**Hand-over after the visit: semi-automatic benchtop soldering machine**

The customer solders wires to small plugs, switches and motor tags by hand, and the joints vary from one operator to the next. They want a machine that brings heat and a set dose of solder to the joint while the operator holds the wires and works a pedal. With their sister plants we expect 300 machines a year. Factory cost should stay under 1,500 euros, without the heating station.

**Must fit**
- Their heating station: 220 V, 150 W, case 104 × 90 × 175 mm, bezel 132 × 111 mm. The iron has a 19 mm grip and is 255 mm long.
- 0.8 mm cored solder on 500 g reels, 58 mm across, 55 mm wide, bore 19 mm.
- First connector: foot 12 × 7.5 mm. Jobs change weekly.
- 220 V mains and shop air at 0.5 MPa, never above 0.6 MPa.
- Body within 450 mm of bench width and 500 mm of depth, under a shelf at 500 mm. Cords and hoses may leave at the side.
- One person carries it between benches: 25 kg at most.

**Must do**
- Reach joints from 0 to 10 mm above the connector's seat.
- Lift the hot tip at least 25 mm clear of the seat for loading.
- Press on the joint with no more than 10 N; the tags bend.
- Set the solder dose in steps of 0.5 mm or finer.
- Take the hot tip off the work by itself if the mains fails.
- Clear old solder off the tip without a hand near it.
- Light the joint; the benches are dim.
- Keep live parts out of reach without a tool, and earth the metal housing.

The air carries flux fumes, and solder splashes around the joint. Processes and suppliers are open.

The designer's answer:

## What the joint allows

The joint sets the hardest limit: 10 N, with joints anywhere from 0 to 10 mm above the seat. The tip must also rise 25 mm clear. A stop set 1 mm past first touch on the lowest joint therefore needs at least 26 mm of travel.

The worst load is a jam at 0.6 MPa. I size the frame for that, not for the soldering force: 158 N at the tip bends the 40 × 18.5 mm column to about 8 MPa. The rail's moment rating has still to be checked.

## Four choices that shape the machine

| Choice | Taken | Alternative | Why it loses |
|---|---|---|---|
| Lift drive | Air cylinder, spring-return valve | Motor and screw | Needs a second motor and driver, and stays down when the mains fails |
| Tip force | Head floats on the rod | Rigid head, low pressure | 10 N on 264 mm² is 0.04 MPa, too little to move a piston reliably |
| Solder nozzle | Own small cylinder | Fixed to the iron's head | Its weight and the feed tube's push would land on the joint |
| Solder feed | Stepper motor and roller | Air-driven ratchet | Dose would be set by hand in whole teeth |

## Fitting 450 mm of bench

The work bay takes 198 mm. Station bezel (132 mm) and touchscreen (139 mm) side by side would bring the width to 469 mm, so I stack them on a sloping console. Station, button and screen take 226 mm of its 273 mm slope.

A bridge reaches left from the console, 168 mm above the base. It holds valves and hoses; feeder and reel sit below it. An inner wall, open only at bushed cable holes, separates the bay from the mains.

The base is 400 × 450 × 15 mm aluminium, 7.3 kg. In steel it would weigh 21 kg and the machine about 34 kg, over the limit.

## Keeping the thrust off the joint

The cylinder has a 20 mm bore, an 8 mm through rod and 35 mm of stroke, 30 mm of it used as set. Thrust is 264 mm² × 0.5 MPa = 132 N, or 158 N at 0.6 MPa. The 4 N head needs far less, but the stout rod carries the M8 stop collar on its upper end. The collar lands on the cylinder's cap through a soft buffer, so the thrust ends there. It moves the tip's lowest place from 2.5 mm below the seat to 12.5 mm above it.

The head hangs on a button in a T-slot. When the tip touches, the head stays and the rod runs on by up to 13 mm, squeezing a light spring of 0.15 N/mm. The float is this long because the collar may be left too high: the tip then aims 2.5 mm below the seat, and a joint 10 mm up takes 2.5 + 10 = 12.5 mm of float. With only 6 mm, any joint more than 3.5 mm above the seat would use up the float and take the full thrust. The joint bears:

- at first touch: 4.1 N weight + 3 mm × 0.15 N/mm = 4.6 N
- at the end of the float: 4.1 N + 16 mm × 0.15 N/mm = 6.5 N

The iron stands 48 mm left of the rod and 58 mm in front of it. A 15 mm ball rail takes that offset and stops the head turning.

## Solder to the corner of tip and work

A twin-rod cylinder lowers the needle before the iron comes down. The needle's bent nose points 40 degrees down at the corner between tip and work, from 8 mm away. An M8 bolt in the base stops it and is set by hand to match the iron. After feeding, the iron rises first, so the solder's end never passes the hot cone.

The 12 mm drive roller feeds π × 12 = 37.7 mm a turn, or 0.19 mm per step at 200 steps. A sprung ball bearing pinches the wire. The feed tube lies in a loop, because a short straight tube would be stretched by the needle's stroke and load the twin rods sideways.

## Pieces and processes at 300 a year

A housing mould at, say, 15,000 euros would add 50 euros to each machine in the first year. I fold the cabinet instead and keep to processes without dedicated tooling.

| Pieces | Material | Process | What it asks of the shape |
|---|---|---|---|
| Base | Aluminium 6061 | Milled, tapped, powder coated | Masked threads, bare earth point |
| Cabinet sheets | Steel DC01, 1.5 mm | Laser, bending, TIG, powder coat | One bend radius, corner reliefs |
| Rear cover, electrics plate | Aluminium 5052, 1.5 mm | Laser cut; cover powder coated | Flat blanks |
| Column, slide plate, arm, clamp, stand, jig, feeder body | Aluminium 6061 | Milled, anodised | Round inside corners |
| Knob, swivel disc, reel spindle | Aluminium 6061 | Turned, anodised | Plain steps |
| Lamp head | Aluminium 6061 | Turned, polished | Bores open to a tool |
| Coupling, drive roller | Stainless 303 | Turned | Thread relief on the coupling |
| Needle and nose | Stainless 304 | Turned; bent; silver-soldered, blackened | Socket for the nose |
| Wire guides | Brass C360 | Turned | Flared mouths |
| Blow tube | Brass C260 | Bent | Soft enough to aim by hand |

## What I buy

Cylinders, rail, valves, regulator, motor, driver, 24 V supply, gooseneck and button are catalogue parts. The touchscreen has the controller built in, which saves a separate unit. The 24 V loads are about 24 W for the motor, 7.5 W for the valves, 5 W for the screen and 2 W for the lamp: 39 W on a 50 W supply.

## Building it from the base up

1. Screw feet and column to the base; add rail, slide plate and the prepared cylinder.
2. Fit the stop bolt and the nozzle stand, then arm, iron and jig.
3. Bolt down feeder, reel post, terminal block and earth bar.
4. Lower the fitted cabinet over them and screw it from below.
5. Slide the station in from the front and the electrics plate from behind.
6. Wire, pipe and earth it; close the cover; load the reel through the left wall.

## Check against the brief

| Target | Verdict |
|---|---|
| 450 × 500 mm, under 500 mm | Met: 406 × 450 × 415 mm, with the lamp bent over the work. Plugs in the right wall add to the width |
| 25 kg | Met: 20 kg |
| Station, iron, reel | Met: 106 × 93 mm cut-out, 19 mm clamp and 18.6 mm spindle suit them |
| Connector; weekly changes | Met: pocket 12.5 × 8 mm, open at one end; the jig is held by two screws |
| Joints 0 to 10 mm up | Met: stop adjusts from −2.5 to +12.5 mm |
| Tip 25 mm clear | Met: 32.5 mm. The cooler needle stays 22 mm above the seat |
| 10 N on the joint | To be tested: at most 6.5 N calculated, wherever the collar is set, without cord pull and impact |
| Dose steps of 0.5 mm | Met at the roller, 0.19 mm; dose at the joint to be tested |
| Tip leaves the work without mains | Met while there is air pressure: 132 N lifts the 4 N head. If a power cut can stop the air too, a check valve and small tank are needed; the buyer has to say |
| Tip cleaning, joint lighting | Air jet and gooseneck lamp provided; to be tested, once a cup for the blown solder is added |
| Live parts, earthing | To be tested: screwed cover, finger-safe terminals and six earth ways provided |
| 1,500 euros | Not costed. Folded cabinet, catalogue parts and combined screen and controller serve it; quotes for 300 a year must show it before release |
| Flux fumes, splashes | Open: nothing draws off the fumes or covers the ball rail. An extraction nozzle and a rail cover have to be added |
| 220 V, air up to 0.6 MPa, pedal | Station and supply are for 220 V, the regulator for 0.7 MPa; cylinders and valves must be ordered for at least 0.6 MPa. The pedal has its socket but isn't in the model yet and has to be added |

Weak spots, of which I accept only the last:

- **No guard.** Hands work near a hot, moving tip, and keeping fingers off it is a need that this design misses. Before release they need a guard that passes wires but no fingers, with a switch that lets iron, needle and air jet work only while it is shut; opening it costs time at every joint. Its openings, its hinge clear of lamp and hoses, and the switch's circuit to the valves have to be worked out; the model doesn't have it.
- **Loop play.** The looped tube lets the wire shift by an estimated 5 mm. Each cycle backs the wire off and feeds that length again. Whether 0.5 mm steps survive this at the joint stays open until tested; if they don't, the tube needs a narrower bore.
- **Blown solder.** It lands on the nozzle stand, which must be wiped, close to the hot tip; there is no cup. One that lifts out clear of the tip has to be added.
- **One grip size.** Irons with thicker grips need other clamp halves.

design.py (build123d, millimetres) builds the pieces and their assembly, and ends with product, the parts list, where each made piece names the folder of its shop programs. Part 1 of 3:

FILE: design.py
"""Benchtop pneumatic soldering machine. Heights are counted from the top of the base plate."""
from math import cos, radians, sin, tan

from build123d import *


UP, DOWN, FRONT, BACK, LEFT, RIGHT = (0, 0, 1), (0, 0, -1), (0, -1, 0), (0, 1, 0), (-1, 0, 0), (1, 0, 0)
CUT, STANDING = Mode.SUBTRACT, (Align.CENTER, Align.CENTER, Align.MIN)

# Metric screws: pitch, clearance hole, counterbore, head, key
PITCH = {3: 0.5, 4: 0.7, 5: 0.8, 6: 1, 8: 1.25, 28: 1}
CLEAR = {3: 3.4, 4: 4.5, 5: 5.5, 6: 6.6, 8: 8.5}
SINK = {3: 6, 4: 8, 5: 10}
HEAD = {3: 5.5, 4: 7, 5: 8.5, 6: 10, 8: 13}
KEY = {3: 2.5, 4: 3, 5: 4, 6: 5, 8: 6}
WASHER = {4: (4.3, 9, 0.8), 5: (5.3, 10, 1), 6: (6.4, 12, 1.6)}  # bore, outside, thickness
SUNK = 0.4  # a head lies so far under the face

# Base
BASE_W, BASE_D, BASE_T, FOOT_H = 400, 450, 15, 15
DECK = FOOT_H + BASE_T
FEET = [(x, y) for x in (-162, 162) for y in (40, BASE_D - 40)]

# Cabinet; places on the console are (x, distance up its slope)
SHEET, FLANGE, RIM, GROMMET_HOLE, CORD_HOLE = 1.5, 16, 10, 16, 18
CLINCH = {3: 4.2, 4: 5.4}  # holes of self-clinching nuts
BEND = 2 * SHEET  # outer radius
CAB_X, CAB_H, CAB_FRONT, CAB_BACK = 199, 268, 220, 432
CHEEK_X, BRIDGE_Z, LEG_Y, SLOPE = -1, 168, 292, 11
CONSOLE_Y = CAB_FRONT - CAB_H * tan(radians(SLOPE))
CONSOLE = Plane((0, CONSOLE_Y, 0), x_dir=RIGHT, z_dir=(0, -cos(radians(SLOPE)), sin(radians(SLOPE))))
CONSOLE_X, SCREEN_S, SCREEN_CUT, BUTTON_S, GROMMET = 99, 211, (132, 80), 139.5, (182.5, 17.5)
STATION_W, STATION_H, STATION_D, BEZEL_T, STATION_PLUG = 104, 90, 175, 10, (34, 26)
STATION_SCREWS = [(x, s) for x in (-59.5, 59.5) for s in (5.5, 95.5)]
HOSE_SLOT, HOSE_SLOT_SIZE, LAMP_FOOT = (-80, 237), (60, 48, 9), (23.5, 237)
RIM_X, CHEEK_RIM = CAB_X - RIM, CHEEK_X + RIM
CAB_BOLTS = [(x, y) for x in (RIM_X, CHEEK_RIM) for y in (200, 375)] + [(-RIM_X, y) for y in (310, 375)]
COVER_SCREWS = [(RIM_X, 20), (RIM_X, 240), (CHEEK_RIM, 20), (CHEEK_RIM, 150), (-RIM_X, 190), (-RIM_X, 240),
                (-90, BRIDGE_Z + RIM), (-90, CAB_H - RIM), (90, CAB_H - RIM)]
LEAD_HOLES, CHEEK_CORD, FLOOR_HOLES = [(260, 100), (385, 225)], (275, 215), [(-102, 242), (-14, 262)]
CHEEK_STUD, COVER_STUD, BASE_EARTH = (405, 130), (75, 130), (35, 420)
HATCH, HATCH_SIZE = (370, 52), (100, 80, 10)  # the reel goes in through the left wall
INLET, INLET_CUT, INLET_PITCH, PEDAL_SOCKET = (390, 40), (47.5, 28), 40, (325, 40)  # in the right wall
VALVES, VALVE_PITCH, REGULATOR, REGULATOR_PITCH = (-110, 335), 68, (-62, 385), 28
VALVE_BOLTS = [(VALVES[0] + way * VALVE_PITCH / 2, VALVES[1]) for way in (-1, 1)]
REGULATOR_BOLTS = [(REGULATOR[0] + way * REGULATOR_PITCH / 2, REGULATOR[1]) for way in (-1, 1)]

# Mains terminals and earth bar on the base: one way for each wire
MAINS_BLOCK, EARTH_BAR, BAR_L, BAR_H, BAR_PITCH, WAY_Z = (132, 395), (55, 395), 70, 9, 58, 4.5
MAINS_W, EARTH_W, WAYS = 20, 8, [7 * k - 17.5 for k in range(6)]
BAR_BOLTS = [(x + way * BAR_PITCH / 2, y) for x, y in (MAINS_BLOCK, EARTH_BAR) for way in (-1, 1)]

# Electrics on a plate along the right wall, in its own frame: x forward, y up, z out of its face
PANEL_Y, PANEL_Z, PANEL_W, PANEL_H = 340, 76, 170, 174
PANEL_BOLTS = [(x, y) for x in (-79, 79) for y in (30, 160)]
SUPPLY_X, SUPPLY_PITCH, DRIVER_X, DRIVER_PITCH, UNIT_UP, BOARD_UP, STANDOFF = -32, 55, 45, 88, 54, 145, 8
SUPPLY_BOLTS, DRIVER_BOLTS = ([(x, UNIT_UP + way * pitch / 2) for way in (-1, 1)] for x, pitch in ((SUPPLY_X, SUPPLY_PITCH), (DRIVER_X, DRIVER_PITCH)))
BOARD_W, BOARD_H, BOARD_T = 90, 50, 1.6
BOARD_HOLES = [(x, y) for x in (-40, 40) for y in (-20, 20)]
TERMINAL_Y, POLE = 18, 5
TERMINALS = {"supply": (-24, -1, 2), "controller": (-9, -1, 2), "driver": (6, -1, 2), "lamp": (21, -1, 2),
             "outputs": (-24, 1, 3), "lift": (-6, 1, 2), "nozzle": (9, 1, 2), "blow": (24, 1, 2)}  # x, edge, poles

# Column and 15 mm miniature ball rail: holes at 40, carriage holes 25 x 20
LIFT_X, SEAT_Y = -53, 116
COLUMN_W, COLUMN_T, COLUMN_H, SHOULDER, COLUMN_PITCH = 40, 20, 230, 1.5, 24
COLUMN_MID = COLUMN_T / 2 - SHOULDER
RAIL_W, RAIL_T, RAIL_Z, RAIL_L, RAIL_HOLES, RAIL_SINK = 15, 10, 55, 120, (20, 60, 100), 4.5
CARRIAGE_Z, CARRIAGE_T, END_STOP_Z = 109.5, 16, 44
CARRIAGE_HOLES = [(x, z) for x in (-12.5, 12.5) for z in (-10, 10)]

# Lift: free-mount cylinder with adjustable stroke; the head stands DROP above its lower stop and RISE under its upper one
RISE, DROP = 20, 10
CYL_W, CYL_D, CYL_Z, CYL_H, CAP_T, CAP_PITCH = 40, 26, 194, 88, 10, 31
CYL_BOLT_PITCH, CYL_BOLT_Z, PORTS, GROOVE_AT, GROOVE_MOUTH = 17, 8, (17, 76), 12, 3
BORE, STROKE, CYL_FLOOR, ROD_SOCKET, SPACER_T = 20, 35, 14, 9, 7
SENSOR_D, SENSOR_L, SENSOR_Y, SENSOR_Z = 4, 22, CYL_D / 2 - 2.3, 248  # in a rear C-slot, beside the raised magnet
ROD, ROD_TOP, ROD_THREAD = 8, 357, 42
ROD_Y, CAP_Z = SEAT_Y - SPACER_T - CYL_D / 2, CYL_Z + CYL_H
COLLAR_D, COLLAR_L, COLLAR_FLATS, BUFFER_T = 20, 34, (17, 10), 4
COLLAR_BORE, COLLAR_THREAD = 12, 14
COLLAR_Z = CAP_Z + CAP_T + DROP + BUFFER_T

# Head; it hangs on the coupling and gives way by FLOAT, so that the work bears only its weight and a light spring
SLIDE_W, SLIDE_T, SLIDE_Z, SLIDE_TOP = 40, 10, 94, 152
SLIDE_Y = SEAT_Y - CARRIAGE_T - SLIDE_T
FLOAT, SHANK_D, STUD_L, LIP_T, BUTTON_D, BUTTON_L, BUTTON_FLATS = 13, 5, 8, 4, 10, 3.5, 8
FLOAT_SPRING_D, FLOAT_SPRING_WIRE, FLOAT_SPRING_L, FLOAT_SPRING_FREE = 7, 0.4, 17, 20
FLOAT_SPRING_Z = SLIDE_TOP + WASHER[5][2]
SHANK_L, ROD_END = LIP_T + WASHER[5][2] + FLOAT_SPRING_L, FLOAT_SPRING_Z + FLOAT_SPRING_L + WASHER[4][2]
ARM_Z, ARM_H, ARM_T, ARM_PITCH, PAD_W, PAD_Y = 137, 20, 10, 24, 30, (64, 118)
IRON_X, IRON_Y, TIP_Z, TIP_D, GRIP_D = -101, 38, 50.5, 3, 19
CLAMP_W, CLAMP_Z, CLAMP_T, CLAMP_GAP, CLAMP_PITCH, CLAMP_FRONT, HOLDER_L = 36, 162, 14, 1, 25, 16, 42
HEEL_X, HEEL_Y, HEEL_W, HEEL_L, HEEL_KEY = -96, 72, 20, 16, 2  # keys the holder to the arm
HEEL_H = CLAMP_Z - ARM_Z - ARM_H + HEEL_KEY

# Jig: steps as (length, height); the pocket takes the connector
JIG_X, JIG_Y, JIG_W, JIG_STEPS = -111.5, 36, 32, [(17, 41), (33, 12), (50, 9)]
JIG_BOLT_X, JIG_BOLT, JIG_SPARE, JIG_SINK, POCKET = 41.5, 10.5, 10, 4.5, (12.5, 8, 3)

# Nozzle stand and its twin-rod cylinder (bore 10, holes at 34)
STAND_Y, STAND_T, STAND_H, STAND_BOLTS = 100, 10, 110, (-115, -87)
STAND_OUTLINE = [(-78, 0), (-78, STAND_H), (-174, STAND_H), (-174, 55), (-158, 55), (-124, 16), (-124, 0)]
WINDOW = [(-128, 29), (-90, 29), (-90, 103), (-128, 103)]
TWIN_X, TWIN_Z, TWIN_W, TWIN_T, TWIN_H, TWIN_PORTS = -152, 75, 42, 17, 66, (16, 55)
TWIN_Y, TWIN_PITCH, TWIN_BOLT_Z, TOOL_T, TOOL_PITCH = STAND_Y + STAND_T + TWIN_T / 2, 34, 28, 6, 28
NOZZLE_DROP, CARRIER_H, CARRIER_T, CARRIER_STEP = 15, 17, 24, 15
CARRIER_Y, CARRIER_Z = STAND_Y + STAND_T + 1, TWIN_Z - TOOL_T - CARRIER_H
SWIVEL_Z, SWIVEL_D, SWIVEL_T, NOZZLE_W, NOZZLE_T, NOZZLE_END = 88, 21, 14, 16, 12, 10
NOZZLE_Y = CARRIER_Y + CARRIER_STEP - NOZZLE_T / 2
NEEDLE_Z, NEEDLE_Y, NEEDLE_L, NEEDLE_D, NEEDLE_BORE = 72, 74, 64, 6, 1.5
WIRE, FEED_ANGLE, STAND_OFF, NOSE_D, NOSE_R, NOSE_SOCKET = 0.8, 40, 8, 3, 25, 8
AIM = Vector(0, IRON_Y + TIP_D / 2 - NEEDLE_Y, TIP_Z - DROP + WIRE / 2 + NOZZLE_DROP - NEEDLE_Z)  # lowered, the nose points at the corner of tip and work
NOSE_PATH = [(0, NOSE_SOCKET, 0), (0, AIM.Y - AIM.Z / tan(radians(FEED_ANGLE)), 0),
             tuple(AIM + Vector(0, cos(radians(FEED_ANGLE)), sin(radians(FEED_ANGLE))) * STAND_OFF)]
SOCKET_L, TUBE_END_L = 6, 12  # the feed tube's metal ends screw into M4 sockets
FEED_LOOP = [((-126, 211, 103), (-1, 0, 0.6)), ((-158, 183, 116), (-0.2, -1, -0.2)), ((-144, 154, 90), (1, 0, -1))]  # the tube's slack for the needle's stroke and setting
KNOB_D, KNOB_L, KNOB_STUD = 16, 32, 9
BLOW_X, BLOW_Z, BLOW_D, BLOW_BORE, BLOW_R = -85, 101, 4, 2, 8
BLOW_PATH = [(0, 26, 0), (0, -10, 0), (3, -99, -15), (-12, -70, -25)]  # blows across the raised tip, past the needle, at the stand's plate
BLOW_THROTTLE_Y, BLOW_THROTTLE_L, BLOW_NEEDLE_AT = 12, 52, 32

# Feeder, in its own frame: x forward along the wire, y up, z out of its face
FEED_X, FEED_Y, FEED_Z, FEED_T, FEED_BOLTS = -106, 260, 62, 10, (15, -38)
ROLLER_D, ROLLER_L, ROLLER_SET, PINCH_D, PINCH_T, WIRE_OUT = 12, 16, 4.5, 13, 5, 13.5
WIRE_UP = (ROLLER_D + WIRE) / 2
PINCH, PIVOT, PINCH_OUT = (0, WIRE_UP + (WIRE + PINCH_D) / 2), (-20, 23), WIRE_OUT - PINCH_T / 2
LEVER_W, LEVER_T, LEVER_L, LEVER_PLAY, RELEASE, LUG_AT, LUG_T, LUG_H = 11, 9.8, 42, 0.1, 8, 16, 8, WIRE_OUT + 5
SPRING_UP, SPRING_OUT, SPRING_D, SPRING_WIRE, SPRING_L, SPRING_FREE, SPRING_SEAT = 37, 5, 7, 0.9, 19, 24.5, 2
SPRING_X = PIVOT[0] - LEVER_W / 2 + SPRING_SEAT
LEVER_STOP = tuple((Pos(PIVOT) * Rot(Z=RELEASE) * Pos(-(LEVER_W + HEAD[4]) / 2, 24)).position)
MOTOR_HOLES = [(x, y) for x in (-15.5, 15.5) for y in (-15.5, 15.5)]  # NEMA 17
GUIDE_HEAD, GUIDE_NOSE, FUNNEL_D, INLET_HEAD, BELL_D = 12, 4, 3.6, 6, 7.5
(REEL_Y, REEL_Z), REEL_W, SPINDLE_D, POST_PITCH = HATCH, 55, 18.6, 14
REEL_X = FEED_X - WIRE_OUT + REEL_W / 2
FEEDER_BOLTS = [(FEED_X + FEED_T / 2, FEED_Y - x) for x in FEED_BOLTS] + [(REEL_X + FEED_T / 2, REEL_Y + y) for y in (-POST_PITCH / 2, POST_PITCH / 2)]

# Lamp
NECK_PATH = [(0, 0, 18), (-1, -1, 54), (-4.5, -11, 87), (-9, -32, 106), (-14, -59, 111), (-18, -91, 99), (-21, -122, 70),
             (-27.5, -144, 35), (-36, -160, 5), (-43, -172, -25), (-50.5, -180, -50)]
BEAM, NECK_RIB, FERRULE = Vector(-0.33, -0.1, -0.94).normalized(), 4, 17
NECK = Spline(*NECK_PATH, tangents=(UP, BEAM))
LAMP_D, CONE_L, BARREL_L, RING_L = 31, 37, 21, 9
LAMP_THREAD, LAMP_SPIGOT, LED_T, LIP = 28, 8, 1.6, 2
LED_D, LED_SEAT, LEAD_GROOVE = 20, 0.5, (25, 3, 2.5)  # the leads pass under the board and come up beside it
LED_Z = CONE_L + LAMP_SPIGOT - LED_SEAT
LENS_L = CONE_L + BARREL_L + RING_L - LIP - LED_Z - LED_T


def holes(points, way, d, depth):
    with Locations(*[Plane(p, z_dir=way) for p in points]):
        Cylinder(d / 2, depth, align=STANDING, mode=CUT)


def tapped(points, way, m, depth):
    holes(points, way, m, depth)
    holes(points, way, m - PITCH[m], depth + 3 * PITCH[m])


def counterbored(points, way, m, depth):
    holes(points, way, CLEAR[m], depth)
    holes(points, way, SINK[m], m + SUNK)


def pegs(points, way, d, length):
    with Locations(*[Plane(p, z_dir=way) for p in points]):
        Cylinder(d / 2, length, align=STANDING)


def block(x, y, z, mode=Mode.ADD):
    with Locations((x[0], y[0], z[0])):
        Box(x[1] - x[0], y[1] - y[0], z[1] - z[0], align=Align.MIN, mode=mode)


def span(size, middle=0):
    return middle - size / 2, middle + size / 2


def turned(*outline):
    """Revolves an outline of (diameter, z) about the z axis."""
    with BuildSketch(Plane.XZ) as half:
        Polygon(*[(d / 2, z) for d, z in outline], align=None)
    revolve(half.sketch, Axis.Z)


def revolved(*outline):
    with BuildPart() as part:
        turned(*outline)
    return part.part


def stud(m, z, length):
    """Outline of a thread with relief and chamfer, from its shoulder at z to its tip."""
    way, root = (1 if length > 0 else -1), m - 1.5 * PITCH[m]
    return [(root, z), (root, z + 2 * way), (m, z + 2 * way), (m, z + length - 0.6 * way), (m - 1.2, z + length), (0, z + length)]


def funnel(d):
    """Depth of a 60 degree mouth of that diameter on the wire's bore."""
    return (d - NEEDLE_BORE) / 2 / tan(radians(30))


def flange(start, end, out, inward, leg, angle=90):
    """A bend and its straight leg, on the edge start-end of a sheet's inner face."""
    edge = Vector(end) - Vector(start)
    with BuildSketch(Plane(start, x_dir=out, z_dir=Vector(out).cross(Vector(inward)))) as section:
        with BuildLine():
            inner, outer = (CenterArc((0, SHEET), r, -90, angle) for r in (SHEET, BEND))
            Line(inner @ 0, outer @ 0)
            Polyline(inner @ 1, inner @ 1 + inner % 1 * leg, outer @ 1 + outer % 1 * leg, outer @ 1)
        make_face()
    extrude(section.sketch, edge.length, dir=edge.normalized())


# ---- Frame

def make_base():
    with BuildPart() as base:
        with BuildSketch():
            with Locations((0, BASE_D / 2)):
                RectangleRounded(BASE_W, BASE_D, 4)
        extrude(amount=-BASE_T)
        chamfer(base.edges().group_by(Axis.Z)[-1], 1)
        with BuildSketch():  # column and stand shift sideways in slots
            with Locations((LIFT_X + 1, SEAT_Y + COLUMN_MID)):
                SlotOverall(COLUMN_W + 8, CLEAR[6])
            with Locations((sum(STAND_BOLTS) / 2 + 2, STAND_Y + STAND_T / 2)):
                SlotOverall(48, CLEAR[5])
        extrude(amount=-BASE_T, mode=CUT)
        holes(FEET, DOWN, 6, BASE_T)
        holes([(TWIN_X, TWIN_Y)], DOWN, 8, BASE_T)
        tapped([(JIG_X + JIG_BOLT_X + x, JIG_Y + y) for x in (0, JIG_SPARE) for y in (-JIG_BOLT, JIG_BOLT)], DOWN, 3, 8)
        tapped([BASE_EARTH, *BAR_BOLTS], DOWN, 4, 9)
        holes(CAB_BOLTS, DOWN, CLEAR[5], BASE_T)  # play for the welded cabinet
        holes(FEEDER_BOLTS, DOWN, CLEAR[4], BASE_T)
    return base.part


def make_shell():
    """Roof, bridge face and sloping console face in one blank."""
    under, rear, tab = CAB_H - SHEET, CAB_BACK - BEND, CAB_X - FLANGE - 3
    bridge, console = CAB_FRONT + BEND, CAB_FRONT + BEND * tan(radians(90 - SLOPE) / 2)
    slit = span(SHEET + 0.2, CHEEK_X + SHEET / 2)  # takes the nose of the cheek
    with BuildPart() as shell:
        with BuildSketch(Plane.XY.offset(under)):
            Polygon((-CAB_X, bridge), (CHEEK_X, bridge), (CHEEK_X, console), (CAB_X, console), (CAB_X, CAB_BACK),
                    (tab, CAB_BACK), (tab, rear), (-tab, rear), (-tab, CAB_BACK), (-CAB_X, CAB_BACK), align=None)
            with Locations((-tab - 1, CAB_BACK), (tab + 1, CAB_BACK)):  # bend reliefs
                SlotOverall(2 * BEND + 5, 2, rotation=90, mode=CUT)
            with Locations((sum(slit) / 2, CAB_FRONT)):
                SlotOverall(2 * BEND + 4, slit[1] - slit[0], rotation=90, mode=CUT)
            with Locations(LAMP_FOOT):
                Circle(CLEAR[8] / 2, mode=CUT)
        extrude(amount=SHEET)
        flange((-tab, rear, under), (tab, rear, under), BACK, DOWN, FLANGE - BEND)
        flange((-CAB_X, bridge, under), (slit[0], bridge, under), FRONT, DOWN, CAB_H - BRIDGE_Z - BEND)
        flange((slit[1], console, under), (CAB_X, console, under), FRONT, DOWN, CAB_H / cos(radians(SLOPE)) - BEND, 90 - SLOPE)
        with BuildSketch(CONSOLE):
            with Locations((CONSOLE_X, SCREEN_S)):
                RectangleRounded(*SCREEN_CUT, 1)  # cut-out of a 4.3 inch panel
            with Locations((CONSOLE_X, BUTTON_S)):
                Circle(22.3 / 2)  # 22 mm control device
            with Locations(GROMMET):
                Circle(CORD_HOLE / 2)  # passes the iron's plug
            with Locations((CONSOLE_X, 0)):
                RectangleRounded(STATION_W + 2, 2 * STATION_H + 6, 2)
            with Locations(*[(CONSOLE_X + x, s) for x, s in STATION_SCREWS]):
                Circle(CLINCH[3] / 2)
        extrude(amount=-SHEET, mode=CUT)
        with BuildSketch(Plane.XZ.offset(-CAB_FRONT)):
            with Locations(HOSE_SLOT):
                RectangleRounded(*HOSE_SLOT_SIZE)
        extrude(amount=-SHEET, mode=CUT)
        holes([(x, CAB_BACK, z) for x, z in COVER_SCREWS if z > CAB_H - FLANGE], FRONT, CLINCH[3], SHEET)
    return shell.part


def wall(x, way, front, flange_top=CAB_H - SHEET):
    """An upright sheet, outer face at x, with a foot flange and a rear flange; front is its front edge from the foot up."""
    inner, rear, middle = x + way[0] * SHEET, CAB_BACK - BEND, x + way[0] * RIM
    with BuildSketch(Plane.YZ.offset(x)) as side:
        Polygon((rear, BEND), *front, (front[-1][0] + SHEET, CAB_H - SHEET), (rear, CAB_H - SHEET), align=None)
    extrude(side.sketch, SHEET, dir=way)
    flange((inner, front[0][0] + 2, BEND), (inner, rear, BEND), DOWN, way, FLANGE - BEND)
    flange((inner, rear, BEND), (inner, rear, flange_top), BACK, way, FLANGE - BEND)
    holes([p for p in CAB_BOLTS if p[0] == middle], UP, CLINCH[4], SHEET)
    holes([(middle, CAB_BACK, z) for at, z in COVER_SCREWS if at == middle], FRONT, CLINCH[3], SHEET)


def sloping(depth):
    return [(CONSOLE_Y + z * tan(radians(SLOPE)) + depth / cos(radians(SLOPE)), z) for z in (BEND, CAB_H - BEND)]


def make_right_wall():
    with BuildPart() as right:
        wall(CAB_X, LEFT, sloping(SHEET))
        with BuildSketch(Plane.YZ.offset(CAB_X)):
            with Locations(INLET):
                RectangleRounded(*INLET_CUT, 1)  # fused and switched IEC C14 inlet
            with Locations(PEDAL_SOCKET):
                Circle(12.2 / 2)
            with Locations(*[(INLET[0], z) for z in span(INLET_PITCH, INLET[1])], *[(PANEL_Y - x, PANEL_Z + y) for x, y in PANEL_BOLTS]):
                Circle(CLINCH[3] / 2)
        extrude(amount=-SHEET, mode=CUT)
    return right.part


def make_left_wall():
    with BuildPart() as left:
        wall(-CAB_X, RIGHT, [(LEG_Y, BEND), (LEG_Y, BRIDGE_Z), (CAB_FRONT + SHEET, BRIDGE_Z), (CAB_FRONT + SHEET, CAB_H - BEND)])
        with BuildSketch(Plane.YZ.offset(-CAB_X)):
            with Locations(HATCH):
                RectangleRounded(*HATCH_SIZE)
        extrude(amount=SHEET, mode=CUT)
    return left.part


def make_cheek():
    with BuildPart() as cheek:
        wall(CHEEK_X, RIGHT, sloping(0), CAB_H - FLANGE - 2)
        with BuildSketch(Plane.YZ.offset(CHEEK_X)):
            with Locations(CHEEK_CORD):
                Circle(CORD_HOLE / 2)
            with Locations(*LEAD_HOLES):
                Circle(GROMMET_HOLE / 2)
            with Locations(CHEEK_STUD):
                Circle(4 / 2)
        extrude(amount=SHEET, mode=CUT)
    return cheek.part

def make_floor():
    rear, top = CAB_BACK - BEND, BRIDGE_Z + SHEET
    with BuildPart() as floor:
        block((-CAB_X + SHEET, CHEEK_X), (CAB_FRONT + SHEET, rear), (BRIDGE_Z, top))
        flange((-CAB_X + FLANGE + 2, rear, top), (CHEEK_X, rear, top), BACK, UP, FLANGE - BEND)
        holes([(*p, top) for p in FLOOR_HOLES], DOWN, GROMMET_HOLE, SHEET)
        holes([(*p, top) for p in VALVE_BOLTS], DOWN, CLEAR[4], SHEET)
        holes([(*p, top) for p in REGULATOR_BOLTS], DOWN, CLINCH[4], SHEET)
        holes([(x, CAB_BACK, z) for x, z in COVER_SCREWS if z == BRIDGE_Z + RIM], FRONT, CLINCH[3], SHEET)
    return floor.part


def make_cover():
    with BuildPart() as cover:
        with BuildSketch(Plane.XZ) as outline:
            Polygon((CHEEK_X, 1), (CAB_X, 1), (CAB_X, CAB_H), (-CAB_X, CAB_H), (-CAB_X, BRIDGE_Z), (CHEEK_X, BRIDGE_Z), align=None)
            fillet(outline.vertices(), 2)
            with Locations((CONSOLE_X, 45), (CONSOLE_X, 218), (-CONSOLE_X, 218)):
                with GridLocations(12, 0, 11, 1):
                    SlotOverall(40, 4, rotation=90, mode=CUT)
        extrude(amount=-SHEET)
        holes([(x, 0, z) for x, z in COVER_SCREWS], BACK, 4, SHEET)
        holes([(COVER_STUD[0], 0, COVER_STUD[1])], BACK, 4, SHEET)
    return cover.part


def make_panel():
    with BuildPart() as panel:
        with BuildSketch():
            RectangleRounded(PANEL_W, PANEL_H, 4, align=(Align.CENTER, Align.MIN))
        extrude(amount=-SHEET)
        holes(PANEL_BOLTS, DOWN, 4, SHEET)
        holes(SUPPLY_BOLTS, DOWN, CLEAR[3], SHEET)
        holes(DRIVER_BOLTS, DOWN, CLINCH[4], SHEET)
        holes([(x, BOARD_UP + y) for x, y in BOARD_HOLES], DOWN, CLINCH[3], SHEET)
    return panel.part


def make_board():
    with BuildPart() as board:
        with BuildSketch():
            Rectangle(BOARD_W, BOARD_H)
        extrude(amount=BOARD_T)
        holes(BOARD_HOLES, UP, 3.2, BOARD_T)
    return board.part


def make_jig():
    with BuildPart() as jig:
        for length, height in JIG_STEPS:
            block((0, length), span(JIG_W), (0, height))
        (edge, top), foot = JIG_STEPS[0], JIG_STEPS[-1][1]
        with BuildSketch(Plane.XY.offset(top)):
            with Locations((edge, IRON_Y - JIG_Y)):
                RectangleRounded(2 * POCKET[0], POCKET[1], 1.6)  # round corners
        extrude(amount=-POCKET[2], mode=CUT)
        for width, depth in ((CLEAR[3], foot), (SINK[3] + 0.5, JIG_SINK)):
            with BuildSketch(Plane.XY.offset(foot)):
                with Locations((JIG_BOLT_X, -JIG_BOLT), (JIG_BOLT_X, JIG_BOLT)):
                    SlotCenterToCenter(6.5, width)
            extrude(amount=-depth, mode=CUT)
    return jig.part


# ---- Lift

def make_column():
    with BuildPart() as column:
        block(span(COLUMN_W), (0, COLUMN_T - SHOULDER), (0, COLUMN_H))
        block((RAIL_W / 2, COLUMN_W / 2), (-SHOULDER, 0), (0, CYL_Z))  # lines up the rail and bears the cylinder's spacer
        tapped([(0, 0, RAIL_Z + z) for z in RAIL_HOLES], BACK, 3, 8)
        tapped([(13, -SHOULDER, 90)], BACK, 3, 6)
        tapped([(0, 0, END_STOP_Z)], BACK, 5, 12)
        tapped([(x, 0, CYL_Z + CYL_BOLT_Z) for x in span(CYL_BOLT_PITCH)], BACK, 4, 13)
        tapped([(x, COLUMN_MID, 0) for x in span(COLUMN_PITCH)], UP, 6, 16)
    return column.part


def make_spacer():  # brings the rod over the slide plate
    with BuildPart() as spacer:
        block(span(COLUMN_W), (-SPACER_T, 0), (0, COLUMN_H - CYL_Z))
        holes([(x, 0, CYL_BOLT_Z) for x in span(CYL_BOLT_PITCH)], FRONT, CLEAR[4], SPACER_T)
    return spacer.part


def make_coupling():
    with BuildPart() as coupling:
        turned((0, -SHANK_L - BUTTON_L), (BUTTON_D, -SHANK_L - BUTTON_L), (BUTTON_D, -SHANK_L), (SHANK_D, -SHANK_L), (SHANK_D, 0), *stud(4, 0, STUD_L))
        for x in span(BUTTON_FLATS + 4):  # spanner flats
            block(span(4, x), span(BUTTON_D), (-SHANK_L - BUTTON_L, -SHANK_L), CUT)
    return coupling.part


def make_slide_plate():
    top = SLIDE_TOP - CARRIAGE_Z
    with BuildPart() as plate:
        with BuildSketch(Plane.XZ):
            with Locations((0, top)):
                Rectangle(SLIDE_W, SLIDE_TOP - SLIDE_Z, align=(Align.CENTER, Align.MAX))
                Rectangle(SHANK_D + 0.6, 2 * LIP_T + 1, mode=CUT)
            with Locations((0, top - LIP_T)):  # the coupling's button floats in this T-slot
                RectangleRounded(BUTTON_D + 5, BUTTON_L + FLOAT, 2.5, align=(Align.CENTER, Align.MAX), mode=CUT)
        extrude(amount=-SLIDE_T)
        counterbored([(x, 0, z) for x, z in CARRIAGE_HOLES], BACK, 3, SLIDE_T)
        holes([(x, 0, ARM_Z + ARM_H / 2 - CARRIAGE_Z) for x in span(ARM_PITCH)], BACK, 4, SLIDE_T)
    return plate.part


def make_arm():
    heel = HEEL_X - LIFT_X
    left, right = span(PAD_W, heel)
    front, back = (y - SLIDE_Y for y in PAD_Y)
    with BuildPart() as arm:
        with BuildSketch() as plan:
            Polygon((left, front), (right, front), (right, -ARM_T), (SLIDE_W / 2, -ARM_T), (SLIDE_W / 2, 0), (right, 0), (right, back), (left, back), align=None)
            fillet([v for v in plan.vertices() if abs(v.X - right) < 0.1 and front < v.Y < back], 4.5)  # round corners
        extrude(amount=ARM_H)
        block(span(HEEL_W + 0.1, heel), (front, back), (ARM_H - HEEL_KEY, ARM_H), CUT)
        holes([(heel, HEEL_Y - SLIDE_Y, 0)], UP, 5, ARM_H)
        counterbored([(x, -ARM_T, ARM_H / 2) for x in span(ARM_PITCH)], BACK, 4, ARM_T)
    return arm.part


def clamp_half(y):
    with BuildSketch() as plan:
        with Locations((0, sum(y) / 2)):
            Rectangle(CLAMP_W, y[1] - y[0])
        Circle(GRIP_D / 2, mode=CUT)
    extrude(plan.sketch, CLAMP_T)


def make_holder():
    heel = (HEEL_X - IRON_X, HEEL_Y - IRON_Y)
    with BuildPart() as holder:
        clamp_half((CLAMP_GAP / 2, HOLDER_L))
        block(span(HEEL_W, heel[0]), span(HEEL_L, heel[1]), (-HEEL_H, 0))
        with BuildSketch():
            with Locations(heel):
                SlotCenterToCenter(4, CLEAR[5], rotation=90)
        extrude(amount=CLAMP_T, both=True, mode=CUT)
        tapped([(x, CLAMP_GAP / 2, CLAMP_T / 2) for x in span(CLAMP_PITCH)], BACK, 4, 10)
    return holder.part


def make_clamp_cap():
    with BuildPart() as cap:
        clamp_half((-CLAMP_FRONT, -CLAMP_GAP / 2))
        counterbored([(x, -CLAMP_FRONT, CLAMP_T / 2) for x in span(CLAMP_PITCH)], BACK, 4, CLAMP_FRONT)
    return cap.part


# ---- Nozzle

def make_stand():
    with BuildPart() as stand:
        with BuildSketch(Plane.XZ) as outline:
            Polygon(*STAND_OUTLINE, align=None)
            fillet([v for v in outline.vertices() if 0 < v.Y < STAND_H and v.X > STAND_OUTLINE[2][0]], 6)
            with BuildSketch(mode=CUT) as window:
                Polygon(*WINDOW, align=None)
                fillet(window.vertices().group_by(Axis.Y)[-1], 12)
                fillet(window.vertices().group_by(Axis.Y)[0], 4.5)  # round corners
        extrude(amount=-STAND_T)
        holes([(x, 0, TWIN_Z + TWIN_BOLT_Z) for x in span(TWIN_PITCH, TWIN_X)], BACK, 3, STAND_T)
        holes([(BLOW_X, 0, BLOW_Z)], BACK, BLOW_D + 0.1, STAND_T)
        holes([(x, STAND_T / 2, STAND_H) for x in (IRON_X, BLOW_X)], DOWN, 3, STAND_H - BLOW_Z)
        tapped([(x, STAND_T / 2, 0) for x in STAND_BOLTS], UP, 5, 12)
    return stand.part


def make_carrier():
    left, post, pivot, rise = -TWIN_W / 2, span(10, TWIN_W / 2 + 7), IRON_X - TWIN_X, SWIVEL_Z - CARRIER_Z
    with BuildPart() as carrier:
        with BuildSketch(Plane.XZ) as outline:
            Polygon((left, 0), (post[1], 0), (post[1], rise - 8), (pivot + 8, rise - 8), (pivot + 8, rise + 8), (post[0], rise + 8),
                    (post[0], CARRIER_H), (left, CARRIER_H), align=None)
            fillet([v for v in outline.vertices() if 0 < v.Y < rise and left < v.X < pivot], 4.5)
        extrude(amount=-CARRIER_T)
        block((post[1], pivot + 8), (0, CARRIER_STEP), (0, rise + 8), CUT)
        holes([(pivot, CARRIER_STEP, rise)], BACK, 5, CARRIER_T)
        counterbored([(x, TWIN_Y - CARRIER_Y, 0) for x in span(TOOL_PITCH)], UP, 3, CARRIER_H)
    return carrier.part


def make_nozzle_holder():
    needle = NEEDLE_Z - SWIVEL_Z
    with BuildPart() as holder:
        with BuildSketch(Plane.XZ):
            Circle(NOZZLE_W / 2)
            Rectangle(NOZZLE_W, NOZZLE_END - needle, align=(Align.CENTER, Align.MAX))
        extrude(amount=NOZZLE_T / 2, both=True)
        holes([(0, -NOZZLE_T / 2, 0)], BACK, CLEAR[5], NOZZLE_T)
        holes([(0, -NOZZLE_T / 2, needle)], BACK, NEEDLE_D + 0.1, NOZZLE_T)
        holes([(0, 0, needle)], DOWN, 5, NOZZLE_END)
    return holder.part


def make_swivel_disc():
    with BuildPart() as disc:
        turned((CLEAR[5], 0), (SWIVEL_D, 0), (SWIVEL_D, SWIVEL_T - 1), (SWIVEL_D - 2, SWIVEL_T), (CLEAR[5], SWIVEL_T))
    return disc.part


def make_knob():
    with BuildPart() as knob:
        turned((0, -KNOB_L), (KNOB_D, -KNOB_L), (KNOB_D, 0), *stud(5, 0, KNOB_STUD))
        fillet(knob.edges().group_by(Axis.Z)[0], 6)
    return knob.part


def make_needle():
    seat, floor = NOSE_D + 0.1, NEEDLE_L - NOSE_SOCKET
    with BuildPart() as needle:
        turned((NEEDLE_BORE, 0), (NEEDLE_D, 0), (NEEDLE_D, NEEDLE_L - 3), (NEEDLE_D - 1.2, NEEDLE_L), (seat, NEEDLE_L), (seat, floor), (NEEDLE_BORE, floor))
        tapped([(0, 0, 0)], UP, 4, SOCKET_L)
    return needle.part


def bent_tube(corners, radius, d, bore):
    with BuildPart() as tube:
        with BuildLine() as path:
            FilletPolyline(*corners, radius=radius)
        with BuildSketch(Plane(corners[0], z_dir=FRONT)):
            Circle(d / 2)
            Circle(bore / 2, mode=CUT)
        sweep(path=path.wire())
    return tube.part


def make_nose():  # turning the needle in its holder flattens the feed angle
    return bent_tube(NOSE_PATH, NOSE_R, NOSE_D, NEEDLE_BORE)


def make_blow_tube():  # soft, so that a hand can aim it
    return bent_tube(BLOW_PATH, BLOW_R, BLOW_D, BLOW_BORE)


# ---- Feeder

def make_feeder_body():
    seat = SPRING_X - SPRING_L + SPRING_SEAT
    with BuildPart() as body:
        block((seat - LUG_T, 25), (-FEED_Z, 54), (-FEED_T, 0))
        block((seat - LUG_T, seat), span(12, SPRING_UP), (0, LUG_H))
        for x in span(2 * LUG_AT):
            block(span(LUG_T, x), span(10, WIRE_UP), (0, LUG_H))
        holes([(0, 0, 0)], DOWN, 22.2, FEED_T)
        counterbored(MOTOR_HOLES, DOWN, 3, FEED_T)
        holes([PIVOT], DOWN, 5, FEED_T)
        holes([LEVER_STOP], DOWN, 4, FEED_T)
        holes([(LUG_AT + LUG_T / 2, WIRE_UP, WIRE_OUT)], LEFT, 5, 2 * LUG_AT + LUG_T)
        holes([(seat, SPRING_UP, SPRING_OUT)], LEFT, SPRING_D + 0.5, SPRING_SEAT)
        tapped([(x, -FEED_Z, -FEED_T / 2) for x in FEED_BOLTS], BACK, 4, 12)
    return body.part


def make_lever():
    with BuildPart() as lever:
        with BuildSketch(Plane.XY.offset(LEVER_PLAY)) as outline:
            with BuildLine():
                Polyline(PINCH, PIVOT, (PIVOT[0], PIVOT[1] + LEVER_L))
                offset(amount=LEVER_W / 2)
            make_face()
            fillet(outline.vertices().sort_by_distance((PIVOT[0] + LEVER_W / 2, PIVOT[1] + 3))[0], 6)
        extrude(amount=LEVER_T)
        pegs([(*PINCH, PINCH_OUT)], DOWN, 6.5, 2)  # bears on the inner ring
        holes([PINCH], UP, 4, PINCH_OUT)
        holes([PIVOT], UP, 6, PINCH_OUT)
        holes([(SPRING_X, SPRING_UP, SPRING_OUT)], LEFT, SPRING_D + 0.5, SPRING_SEAT + 1)
    return lever.part


def make_roller():
    with BuildPart() as roller:
        turned((5, 0), (ROLLER_D, 0), (ROLLER_D, ROLLER_L - 0.4), (ROLLER_D - 0.8, ROLLER_L), (5, ROLLER_L))
        holes([(0, 0, ROLLER_SET)], FRONT, 3, ROLLER_D)
    return roller.part


def guide_nose():
    """Outline of a guide from the funnel that faces the rollers to its shoulder."""
    tip, d = -LUG_T - GUIDE_NOSE, 5 - 1.25 * PITCH[5]
    return [(NEEDLE_BORE, tip + funnel(FUNNEL_D)), (FUNNEL_D, tip), (d, tip), (d, -LUG_T), *stud(5, 0, -LUG_T)[3::-1], (9, 0)]


def make_guide():
    with BuildPart() as guide:
        turned(*guide_nose(), (9, GUIDE_HEAD), (NEEDLE_BORE, GUIDE_HEAD))
        tapped([(0, 0, GUIDE_HEAD)], DOWN, 4, SOCKET_L)
    return guide.part


def make_inlet_guide():
    with BuildPart() as guide:
        turned(*guide_nose(), (9, INLET_HEAD), (BELL_D, INLET_HEAD), (NEEDLE_BORE, INLET_HEAD - funnel(BELL_D)))
    return guide.part


def make_reel_post():
    with BuildPart() as post:
        block((0, FEED_T), span(POST_PITCH + 10), (0, REEL_Z + 12))
        holes([(0, 0, REEL_Z)], RIGHT, 6, FEED_T)
        tapped([(FEED_T / 2, y, 0) for y in span(POST_PITCH)], UP, 4, 12)
    return post.part


def make_spindle():
    with BuildPart() as spindle:
        turned(*stud(6, 0, -FEED_T)[::-1], (SPINDLE_D, 0), (SPINDLE_D, REEL_W + 0.5), *stud(6, REEL_W + 0.5, 12))
    return spindle.part


# ---- Lamp head, z along the beam

def make_lamp_cone():
    r, tail = LAMP_D / 2, 6
    spigot = [(d / 2, z) for d, z in stud(LAMP_THREAD, CONE_L, LAMP_SPIGOT)]
    with BuildPart() as cone:
        with BuildSketch(Plane.XZ):
            with BuildLine():
                TangentArc((r, CONE_L - 0.4), (tail, 0), tangent=(0, -1))
                Polyline((r, CONE_L - 0.4), (r - 0.4, CONE_L), *spigot, (0, 0), (tail, 0))
            make_face()
        revolve(axis=Axis.Z)
        holes([(0, 0, 0)], UP, 7, CONE_L + LAMP_SPIGOT)
        holes([(0, 0, 0)], UP, 8, 10)  # M8 x 1 lamp thread
        holes([(0, 0, LED_Z)], UP, LED_D + 0.2, LED_SEAT)
        with BuildSketch(Plane.XY.offset(CONE_L + LAMP_SPIGOT)):
            SlotOverall(*LEAD_GROOVE[:2])
        extrude(amount=-LEAD_GROOVE[2], mode=CUT)
    return cone.part


def make_lamp_barrel():
    with BuildPart() as barrel:
        turned((LAMP_THREAD, 0), (LAMP_D, 0), (LAMP_D, BARREL_L - 0.4), (LAMP_D - 0.8, BARREL_L), (LAMP_THREAD, BARREL_L))
    return barrel.part


def make_lamp_ring():
    with BuildPart() as ring:
        turned((24, -LAMP_SPIGOT), *stud(LAMP_THREAD, 0, -LAMP_SPIGOT)[4::-1], (LAMP_D, 0), (LAMP_D, RING_L), (21, RING_L), (21, RING_L - LIP), (24, RING_L - LIP))
    return ring.part


# ---- Bought parts

def make_screw(m, length, head=None):
    d, height = head or (HEAD[m], m)
    with BuildPart() as screw:
        turned((0, -length), (m - 0.8, -length), (m, 0.4 - length), (m, 0), (d, 0), (d, 0.9 * height), (0.9 * d, height), (0, height))
        with BuildSketch(Plane.XY.offset(height)):
            RegularPolygon(KEY[m] / 2, 6, major_radius=False)
        extrude(amount=-0.55 * height, mode=CUT)
    return screw.part


def make_nut(m, across, height):
    with BuildPart() as nut:
        with BuildSketch():
            RegularPolygon(across / 2, 6, major_radius=False)
        extrude(amount=height)
        add(revolved((m, 0), (across, 0), (1.2 * across, 0.06 * across), (1.2 * across, height - 0.06 * across), (across, height), (m, height)), mode=Mode.INTERSECT)
    return nut.part


def make_tube(bore, d, length):
    return revolved(*[(bore, 0), (d, 0), (d, length), (bore, length)])


def make_trim(w, h, r):
    """U-section strip round a cut-out; z from the middle of the sheet."""
    with BuildPart() as trim:
        for grow, thickness, mode in ((2, SHEET + 2, Mode.ADD), (3, SHEET, CUT), (0, SHEET, Mode.ADD), (-1, SHEET + 2, CUT)):
            with BuildSketch():
                RectangleRounded(w + 2 * grow, h + 2 * grow, r + grow)
            extrude(amount=thickness / 2, both=True, mode=mode)
    return trim.part


def make_rail():
    with BuildPart() as rail:
        block(span(RAIL_W), (-RAIL_T, 0), (0, RAIL_L))
        for x in span(RAIL_W):
            block(span(2, x), (-8, -6), (0, RAIL_L), CUT)
        holes([(0, -RAIL_T, z) for z in RAIL_HOLES], BACK, 3.5, RAIL_T)
        holes([(0, -RAIL_T, z) for z in RAIL_HOLES], BACK, 6, RAIL_SINK)
    return rail.part


def make_carriage():
    with BuildPart() as carriage:
        block(span(32), (-CARRIAGE_T, -4), span(42))
        block(span(RAIL_W + 0.06), (-RAIL_T - 0.03, 0), span(42), CUT)
        for x in span(RAIL_W):
            block(span(1.94, x), (-7.97, -6.03), span(42))
        holes([(x, -CARRIAGE_T, z) for x, z in CARRIAGE_HOLES], BACK, 3, 4.5)
    return carriage.part

def cylinder_section(height):
    """The extruded profile, with C-slots for 4 mm round sensors."""
    with BuildSketch() as section:
        Rectangle(CYL_W, CYL_D)
        with GridLocations(2 * GROOVE_AT, 2 * SENSOR_Y, 2, 2):
            Circle(SENSOR_D / 2 + 0.05, mode=CUT)
        with GridLocations(2 * GROOVE_AT, CYL_D, 2, 2):
            Rectangle(GROOVE_MOUTH, SENSOR_D, mode=CUT)
    extrude(section.sketch, height)
    holes([(0, 0, 0)], UP, ROD + 0.05, height)


def make_cylinder():
    """Body, cap, and piston with its through rod."""
    with BuildPart() as body:
        cylinder_section(CYL_H)
        holes([(0, 0, CYL_FLOOR)], UP, BORE, CYL_H)
        holes([(x, 0, CYL_H) for x in span(CAP_PITCH)], DOWN, 4, 7)
        counterbored([(x, -CYL_D / 2, CYL_BOLT_Z) for x in span(CYL_BOLT_PITCH)], BACK, 4, CYL_D)
        holes([(CYL_W / 2, 0, z) for z in PORTS], LEFT, 5, 5.5)  # M5 air ports
        holes([(CYL_W / 2, 0, z) for z in PORTS], LEFT, 2, CYL_W / 2)
    with BuildPart() as cap:
        cylinder_section(CAP_T)
        counterbored([(x, 0, CAP_T) for x in span(CAP_PITCH)], DOWN, 4, CAP_T)
    low, high = CYL_Z + CYL_FLOOR + STROKE - RISE, CAP_Z - RISE
    with BuildPart() as piston:
        turned((0, ROD_END), (ROD, ROD_END), (ROD, ROD_TOP - 0.8), (ROD - 1.6, ROD_TOP), (0, ROD_TOP))
        pegs([(0, 0, low)], UP, 13, high - low)
        pegs([(0, 0, low + 5)], UP, BORE - 0.05, 19)
        holes([(0, 0, ROD_END)], UP, 4, ROD_SOCKET)
        for x in span(7 + 2):  # spanner flats
            block(span(2, x), span(ROD), (ROD_END, ROD_END + 3), CUT)
    return body.part, cap.part, piston.part


def make_collar():
    across, length = COLLAR_FLATS
    with BuildPart() as collar:
        turned((COLLAR_BORE, 0), (COLLAR_D, 0), (COLLAR_D, COLLAR_L - 0.6), (COLLAR_D - 1.2, COLLAR_L), (ROD, COLLAR_L),
               (ROD, COLLAR_L - COLLAR_THREAD), (COLLAR_BORE, COLLAR_L - COLLAR_THREAD))
        for x in span(across + 4):
            block(span(4, x), span(COLLAR_D), (COLLAR_L - length, COLLAR_L), CUT)
    return collar.part


def make_sensor():  # its screw lifts it against the slot's lips
    with BuildPart() as sensor:
        pegs([(0, 0, 0)], UP, SENSOR_D, SENSOR_L)
        block(span(GROOVE_MOUTH - 0.2), (0, CYL_D / 2 - SENSOR_Y), (0, SENSOR_L))
        pegs([(0, 0, SENSOR_L - 3)], BACK, 2.5, 3)
    return sensor.part


def make_twin_body():
    with BuildPart() as body:
        block(span(TWIN_W), span(TWIN_T), (0, TWIN_H))
        block(span(9), span(5, -TWIN_T / 2), (STAND_H - TWIN_Z, TWIN_H), CUT)
        holes([(0, -TWIN_T / 2, 46)], BACK, 4, 8)
        holes([(x, 0, TWIN_H) for x in span(18)], DOWN, 11, 2)
        holes([(x, 0, 0) for x in span(18)], UP, 6.05, 45)
        holes([(x, -TWIN_T / 2, TWIN_BOLT_Z) for x in span(TWIN_PITCH)], BACK, CLEAR[3], TWIN_T)
        holes([(-TWIN_W / 2, 0, z) for z in TWIN_PORTS], RIGHT, 5, 5)
    return body.part


def make_twin_rods():
    with BuildPart() as rods:
        block(span(TWIN_W - 1), span(TWIN_T - 1), (-TOOL_T, 0))
        pegs([(x, 0, 0) for x in span(18)], UP, 6, 44)
        holes([(x, 0, 0) for x in span(TOOL_PITCH)], DOWN, 3, TOOL_T)
    return rods.part


ELBOW_OUT, ELBOW_L = 8.5, 20


def make_throttle():
    """Elbow speed controller: z out of its M5 port, hose along x. Body, needle with its locknut, release collar."""
    with BuildPart() as body:
        turned((0, -4), (5, -4), (5, 0), (8, 0), (8, 2.5), (10, 2.5), (10, 14), (0, 14))
        pegs([(0, 0, ELBOW_OUT)], RIGHT, 9, 6)
        pegs([(6, 0, ELBOW_OUT)], RIGHT, 12, ELBOW_L - 9)
        holes([(0, 0, -4)], UP, 2.5, ELBOW_OUT + 5)
        holes([(0, 0, ELBOW_OUT)], RIGHT, 2.5, ELBOW_L)
        holes([(ELBOW_L, 0, ELBOW_OUT)], LEFT, 6, 8)
    with BuildPart() as needle:
        turned((0, 10), (4, 10), (4, 11), (3, 11), (3, 14), (7, 14), (7, 17), (3, 17), (3, 23), (6, 23), (6, 27), (0, 27))
        add(Pos(Z=17.5) * make_nut(3, 7, 2))
    collar = Plane((ELBOW_L - 3, 0, ELBOW_OUT), z_dir=RIGHT) * revolved((6, -4), (10, -4), (10, -3), (9, -3), (9, 1), (12.5, 1), (12.5, 3), (6, 3))
    return body.part - needle.part - collar, needle.part, Part() + collar


def make_blow_throttle(needle):
    """In-line throttle and its needle: z from the 4 mm socket to the 6 mm one."""
    socket, end = BLOW_PATH[0][1] - BLOW_THROTTLE_Y, BLOW_THROTTLE_L
    needle = Plane((-5, 0, BLOW_NEEDLE_AT), z_dir=RIGHT) * needle
    with BuildPart() as body:
        turned((BLOW_D, 0), (10, 0), (10, socket), (12, socket + 2), (12, end), (6, end), (6, end - 14), (BLOW_BORE, end - 14), (BLOW_BORE, socket), (BLOW_D, socket))
        pegs([(3, 0, BLOW_NEEDLE_AT)], RIGHT, 10, 6)
    return body.part - needle, Part() + needle


def make_tube_end():
    tip = 0.5 - SOCKET_L
    return make_nut(4, 7, 4) + revolved((NEEDLE_BORE, tip + funnel(2.8)), (2.8, tip), (4, tip), (4, 4), (6, 4), (6, TUBE_END_L), (NEEDLE_BORE, TUBE_END_L))


def make_iron():
    """Sleeve with tip, grip with its nut, handle, cord guard; z from the clamp's underside."""
    tip = TIP_Z - CLAMP_Z
    sleeve = revolved((0, tip), (TIP_D, tip), (4.5, tip + 14), (10, tip + 22), (12, tip + 24), (12, -50), (0, -50))
    grip = revolved((0, -50), (16, -50), (20.5, -47), (20.5, -39), (18, -38), (21, -36), (21.5, -25), (24, -22), (24, -13), (GRIP_D, -9),
                    (GRIP_D, CLAMP_T), (26.5, CLAMP_T), (26.5, CLAMP_T + 2), (19, 23), (16.5, 28), (15, 92), (0, 92))
    handle = revolved((0, 92), (14.5, 92), (14, 107), (0, 107))
    ribs = [(13.5 - 0.3 * k - step, 114 + 3 * k + z) for k in range(10) for step, z in ((2, 0), (2, 1.2), (0, 1.2), (0, 3))]
    return sleeve, grip, handle, revolved((0, 107), (13.5, 107), (13.5, 114), *ribs, (0, 144))


def along_neck(at):
    way = NECK % at
    return Plane(NECK @ at, x_dir=Vector(RIGHT) - way * way.X, z_dir=way)


def make_gooseneck():
    count = round(NECK.length / NECK_RIB)
    ribs = [((k + part) / count, d) for k in range(count) for part, d in ((0, 8.9), (0.25, 9.6), (0.75, 9.6))] + [(1, 8.9)]
    hose = Solid.make_loft([Wire.make_circle(d / 2, along_neck(at)) for at, d in ribs], ruled=True)
    bore = Solid.make_loft([Wire.make_circle(3, along_neck(k / 40)) for k in range(41)], ruled=True)
    foot = revolved((5, -8), (8, -8), (8, 0), (19, 0), (19, 1), (10.5, 2), (10.5, 18.5), (7, 18.5), (7, 17), (5, 17))
    end = along_neck(1) * revolved((7, -0.5), (11, -0.5), (11, FERRULE), (8, FERRULE), (8, FERRULE + 8), (5, FERRULE + 8), (5, 1), (7, 1))
    return hose - bore + foot + end


def make_screen():
    """Housing, front foil and glass of the touchscreen."""
    with BuildPart() as housing:
        with BuildSketch():
            RectangleRounded(139, 86, 4)
        extrude(amount=5)
        chamfer(housing.edges().group_by(Axis.Z)[-1], 1)
        block(span(131), span(78), (4, 5), CUT)
        block(span(SCREEN_CUT[0] - 1.5), span(SCREEN_CUT[1] - 1.5), (-32, 0))
        block(span(90), (-38, -28), (-42, -32))  # terminals
    with BuildPart() as foil:
        block(span(131), span(78), (4, 4.8))
        block(span(95), span(54), (4, 5), CUT)
        holes([(58.5, y, 4) for y in (-12.5, 0, 12.5)], UP, 3.5, 1)
    return housing.part, foil.part, Part() + Pos(Z=4.2) * Box(95, 54, 0.4)


def make_screen_clamp():
    with BuildPart() as clamp:
        block(span(10), (0, 8), (-18, -12))
        pegs([(0, 5, -SHEET)], DOWN, 4, 22)
    return clamp.part


def station_outline(inset):
    with BuildSketch() as outline:
        with BuildLine():
            ThreePointArc((-39, 102), (0, 108.5), (39, 102))
            Polyline((39, 102), (66, 102), (66, -2), (-66, -2), (-66, 102), (-39, 102))
        make_face()
        offset(amount=-inset, kind=Kind.INTERSECTION)
        fillet([v for v in outline.vertices() if abs(v.X) > 50], 3.5)
    return outline.sketch


def make_station():
    """Case with its bezel, front panel, and plug of the iron, in the console's frame."""
    face = BEZEL_T - 3
    with BuildPart() as case:
        extrude(station_outline(0.01), BEZEL_T)
        chamfer(case.edges().group_by(Axis.Z)[-1], 1)
        extrude(Pos(Z=face - 1) * station_outline(9), 4, mode=CUT)
        counterbored([(*p, BEZEL_T) for p in STATION_SCREWS], DOWN, 3, BEZEL_T)
        with BuildSketch(Plane.YZ):
            lean = radians(SLOPE)
            far = Vector(sin(lean), -cos(lean)) * STATION_D
            Polygon((0, 0), far, far + Vector(cos(lean), sin(lean)) * STATION_H, (STATION_H / cos(lean), 0), align=None)
        extrude(amount=STATION_W / 2, both=True)
        split(bisect_by=Plane((0, 0, 0), z_dir=(0, cos(lean), sin(lean))))  # stands on the base
    with BuildPart() as panel:
        extrude(Pos(Z=face - 1) * station_outline(9), 1)
        holes([(36, 52.5, face)], DOWN, 3.5, 1)  # calibration
        block(span(21, -40), span(16, 23.5), (face - 1, face), CUT)
    plug = revolved((0, 0), (17, 0), (17, 9), (14, 9), (14, 20), (11, 22), (11, 29), (0, 29))
    return case.part, panel.part, plug


def make_pad(w, h, r, t):
    with BuildPart() as pad:
        with BuildSketch():
            RectangleRounded(w, h, r)
        extrude(amount=t)
    return pad.part


def make_rocker():
    with BuildPart() as rocker:
        with BuildSketch(Plane.XZ):
            Polygon((-7.5, 0), (7.5, 0), (7.5, 3.5), (0, 1.2), (-7.5, 0.8), align=None)
        extrude(amount=5, both=True)
    return rocker.part


def make_motor():
    with BuildPart() as motor:
        with BuildSketch(Plane.XY.offset(-FEED_T)) as face:
            Rectangle(42, 42)
            chamfer(face.vertices(), 4)
        extrude(amount=-34)
        pegs([(0, 0, -FEED_T)], UP, 22, 2)
        holes([(0, 0, 2 - FEED_T)], DOWN, 5.05, 20)
        holes([(*p, -FEED_T) for p in MOTOR_HOLES], DOWN, 3, 4.5)
    with BuildPart() as shaft:
        pegs([(0, 0, 24 - FEED_T)], DOWN, 5, 41.9)
        block(span(5), (-3, -2), (-2, 24), CUT)  # flat for the set screw
    return motor.part, shaft.part


def make_supply():
    with BuildPart() as supply:
        block(span(82), (-37.5, 49.5), (0, 30))
        block(span(72), (-49.5, -37.5), (2, 18))  # terminals
        holes([(0, y) for y in span(SUPPLY_PITCH)], UP, 3, 5)
    return supply.part


def make_driver():
    with BuildPart() as driver:
        block(span(56), span(96), (0, 3))
        block(span(56), span(78), (3, 33))
        holes([(0, y) for y in span(DRIVER_PITCH)], UP, CLEAR[4], 3)
    return driver.part


def make_terminals(width, height):
    """A bar of six screw terminals; the wires come in at the sides."""
    with BuildPart() as bar:
        block(span(BAR_L), span(width), (0, BAR_H))
        block(span(BAR_PITCH - 12), span(width), (0, height))
        holes([(x, -width / 2, WAY_Z) for x in WAYS], BACK, 2.5, width)
        holes([(x, 0, height) for x in WAYS], DOWN, 4, 2)
        holes([(x, 0) for x in span(BAR_PITCH)], UP, CLEAR[4], BAR_H)
    return bar.part


VALVE_X, VALVE_TOP = (-19, 0, 19), 57


def make_valves():
    with BuildPart() as valves:
        block(span(VALVE_PITCH + 10), span(60), (0, 18))
        for x in VALVE_X:
            block(span(18, x), (-30, 70), (18, 45))
        pegs([(x, y, 45) for x in VALVE_X for y in span(16) if y < 0 or x > VALVE_X[0]], UP, 11, VALVE_TOP - 45)
        pegs([(VALVE_PITCH / 2, -15, 9)], RIGHT, 12, 19)  # supply
        pegs([(-VALVE_PITCH / 2, y, 9) for y in span(36)], LEFT, 11, 22)  # silencers
        holes([(x, 0, 0) for x in span(VALVE_PITCH)], UP, 4, 10)
    return valves.part
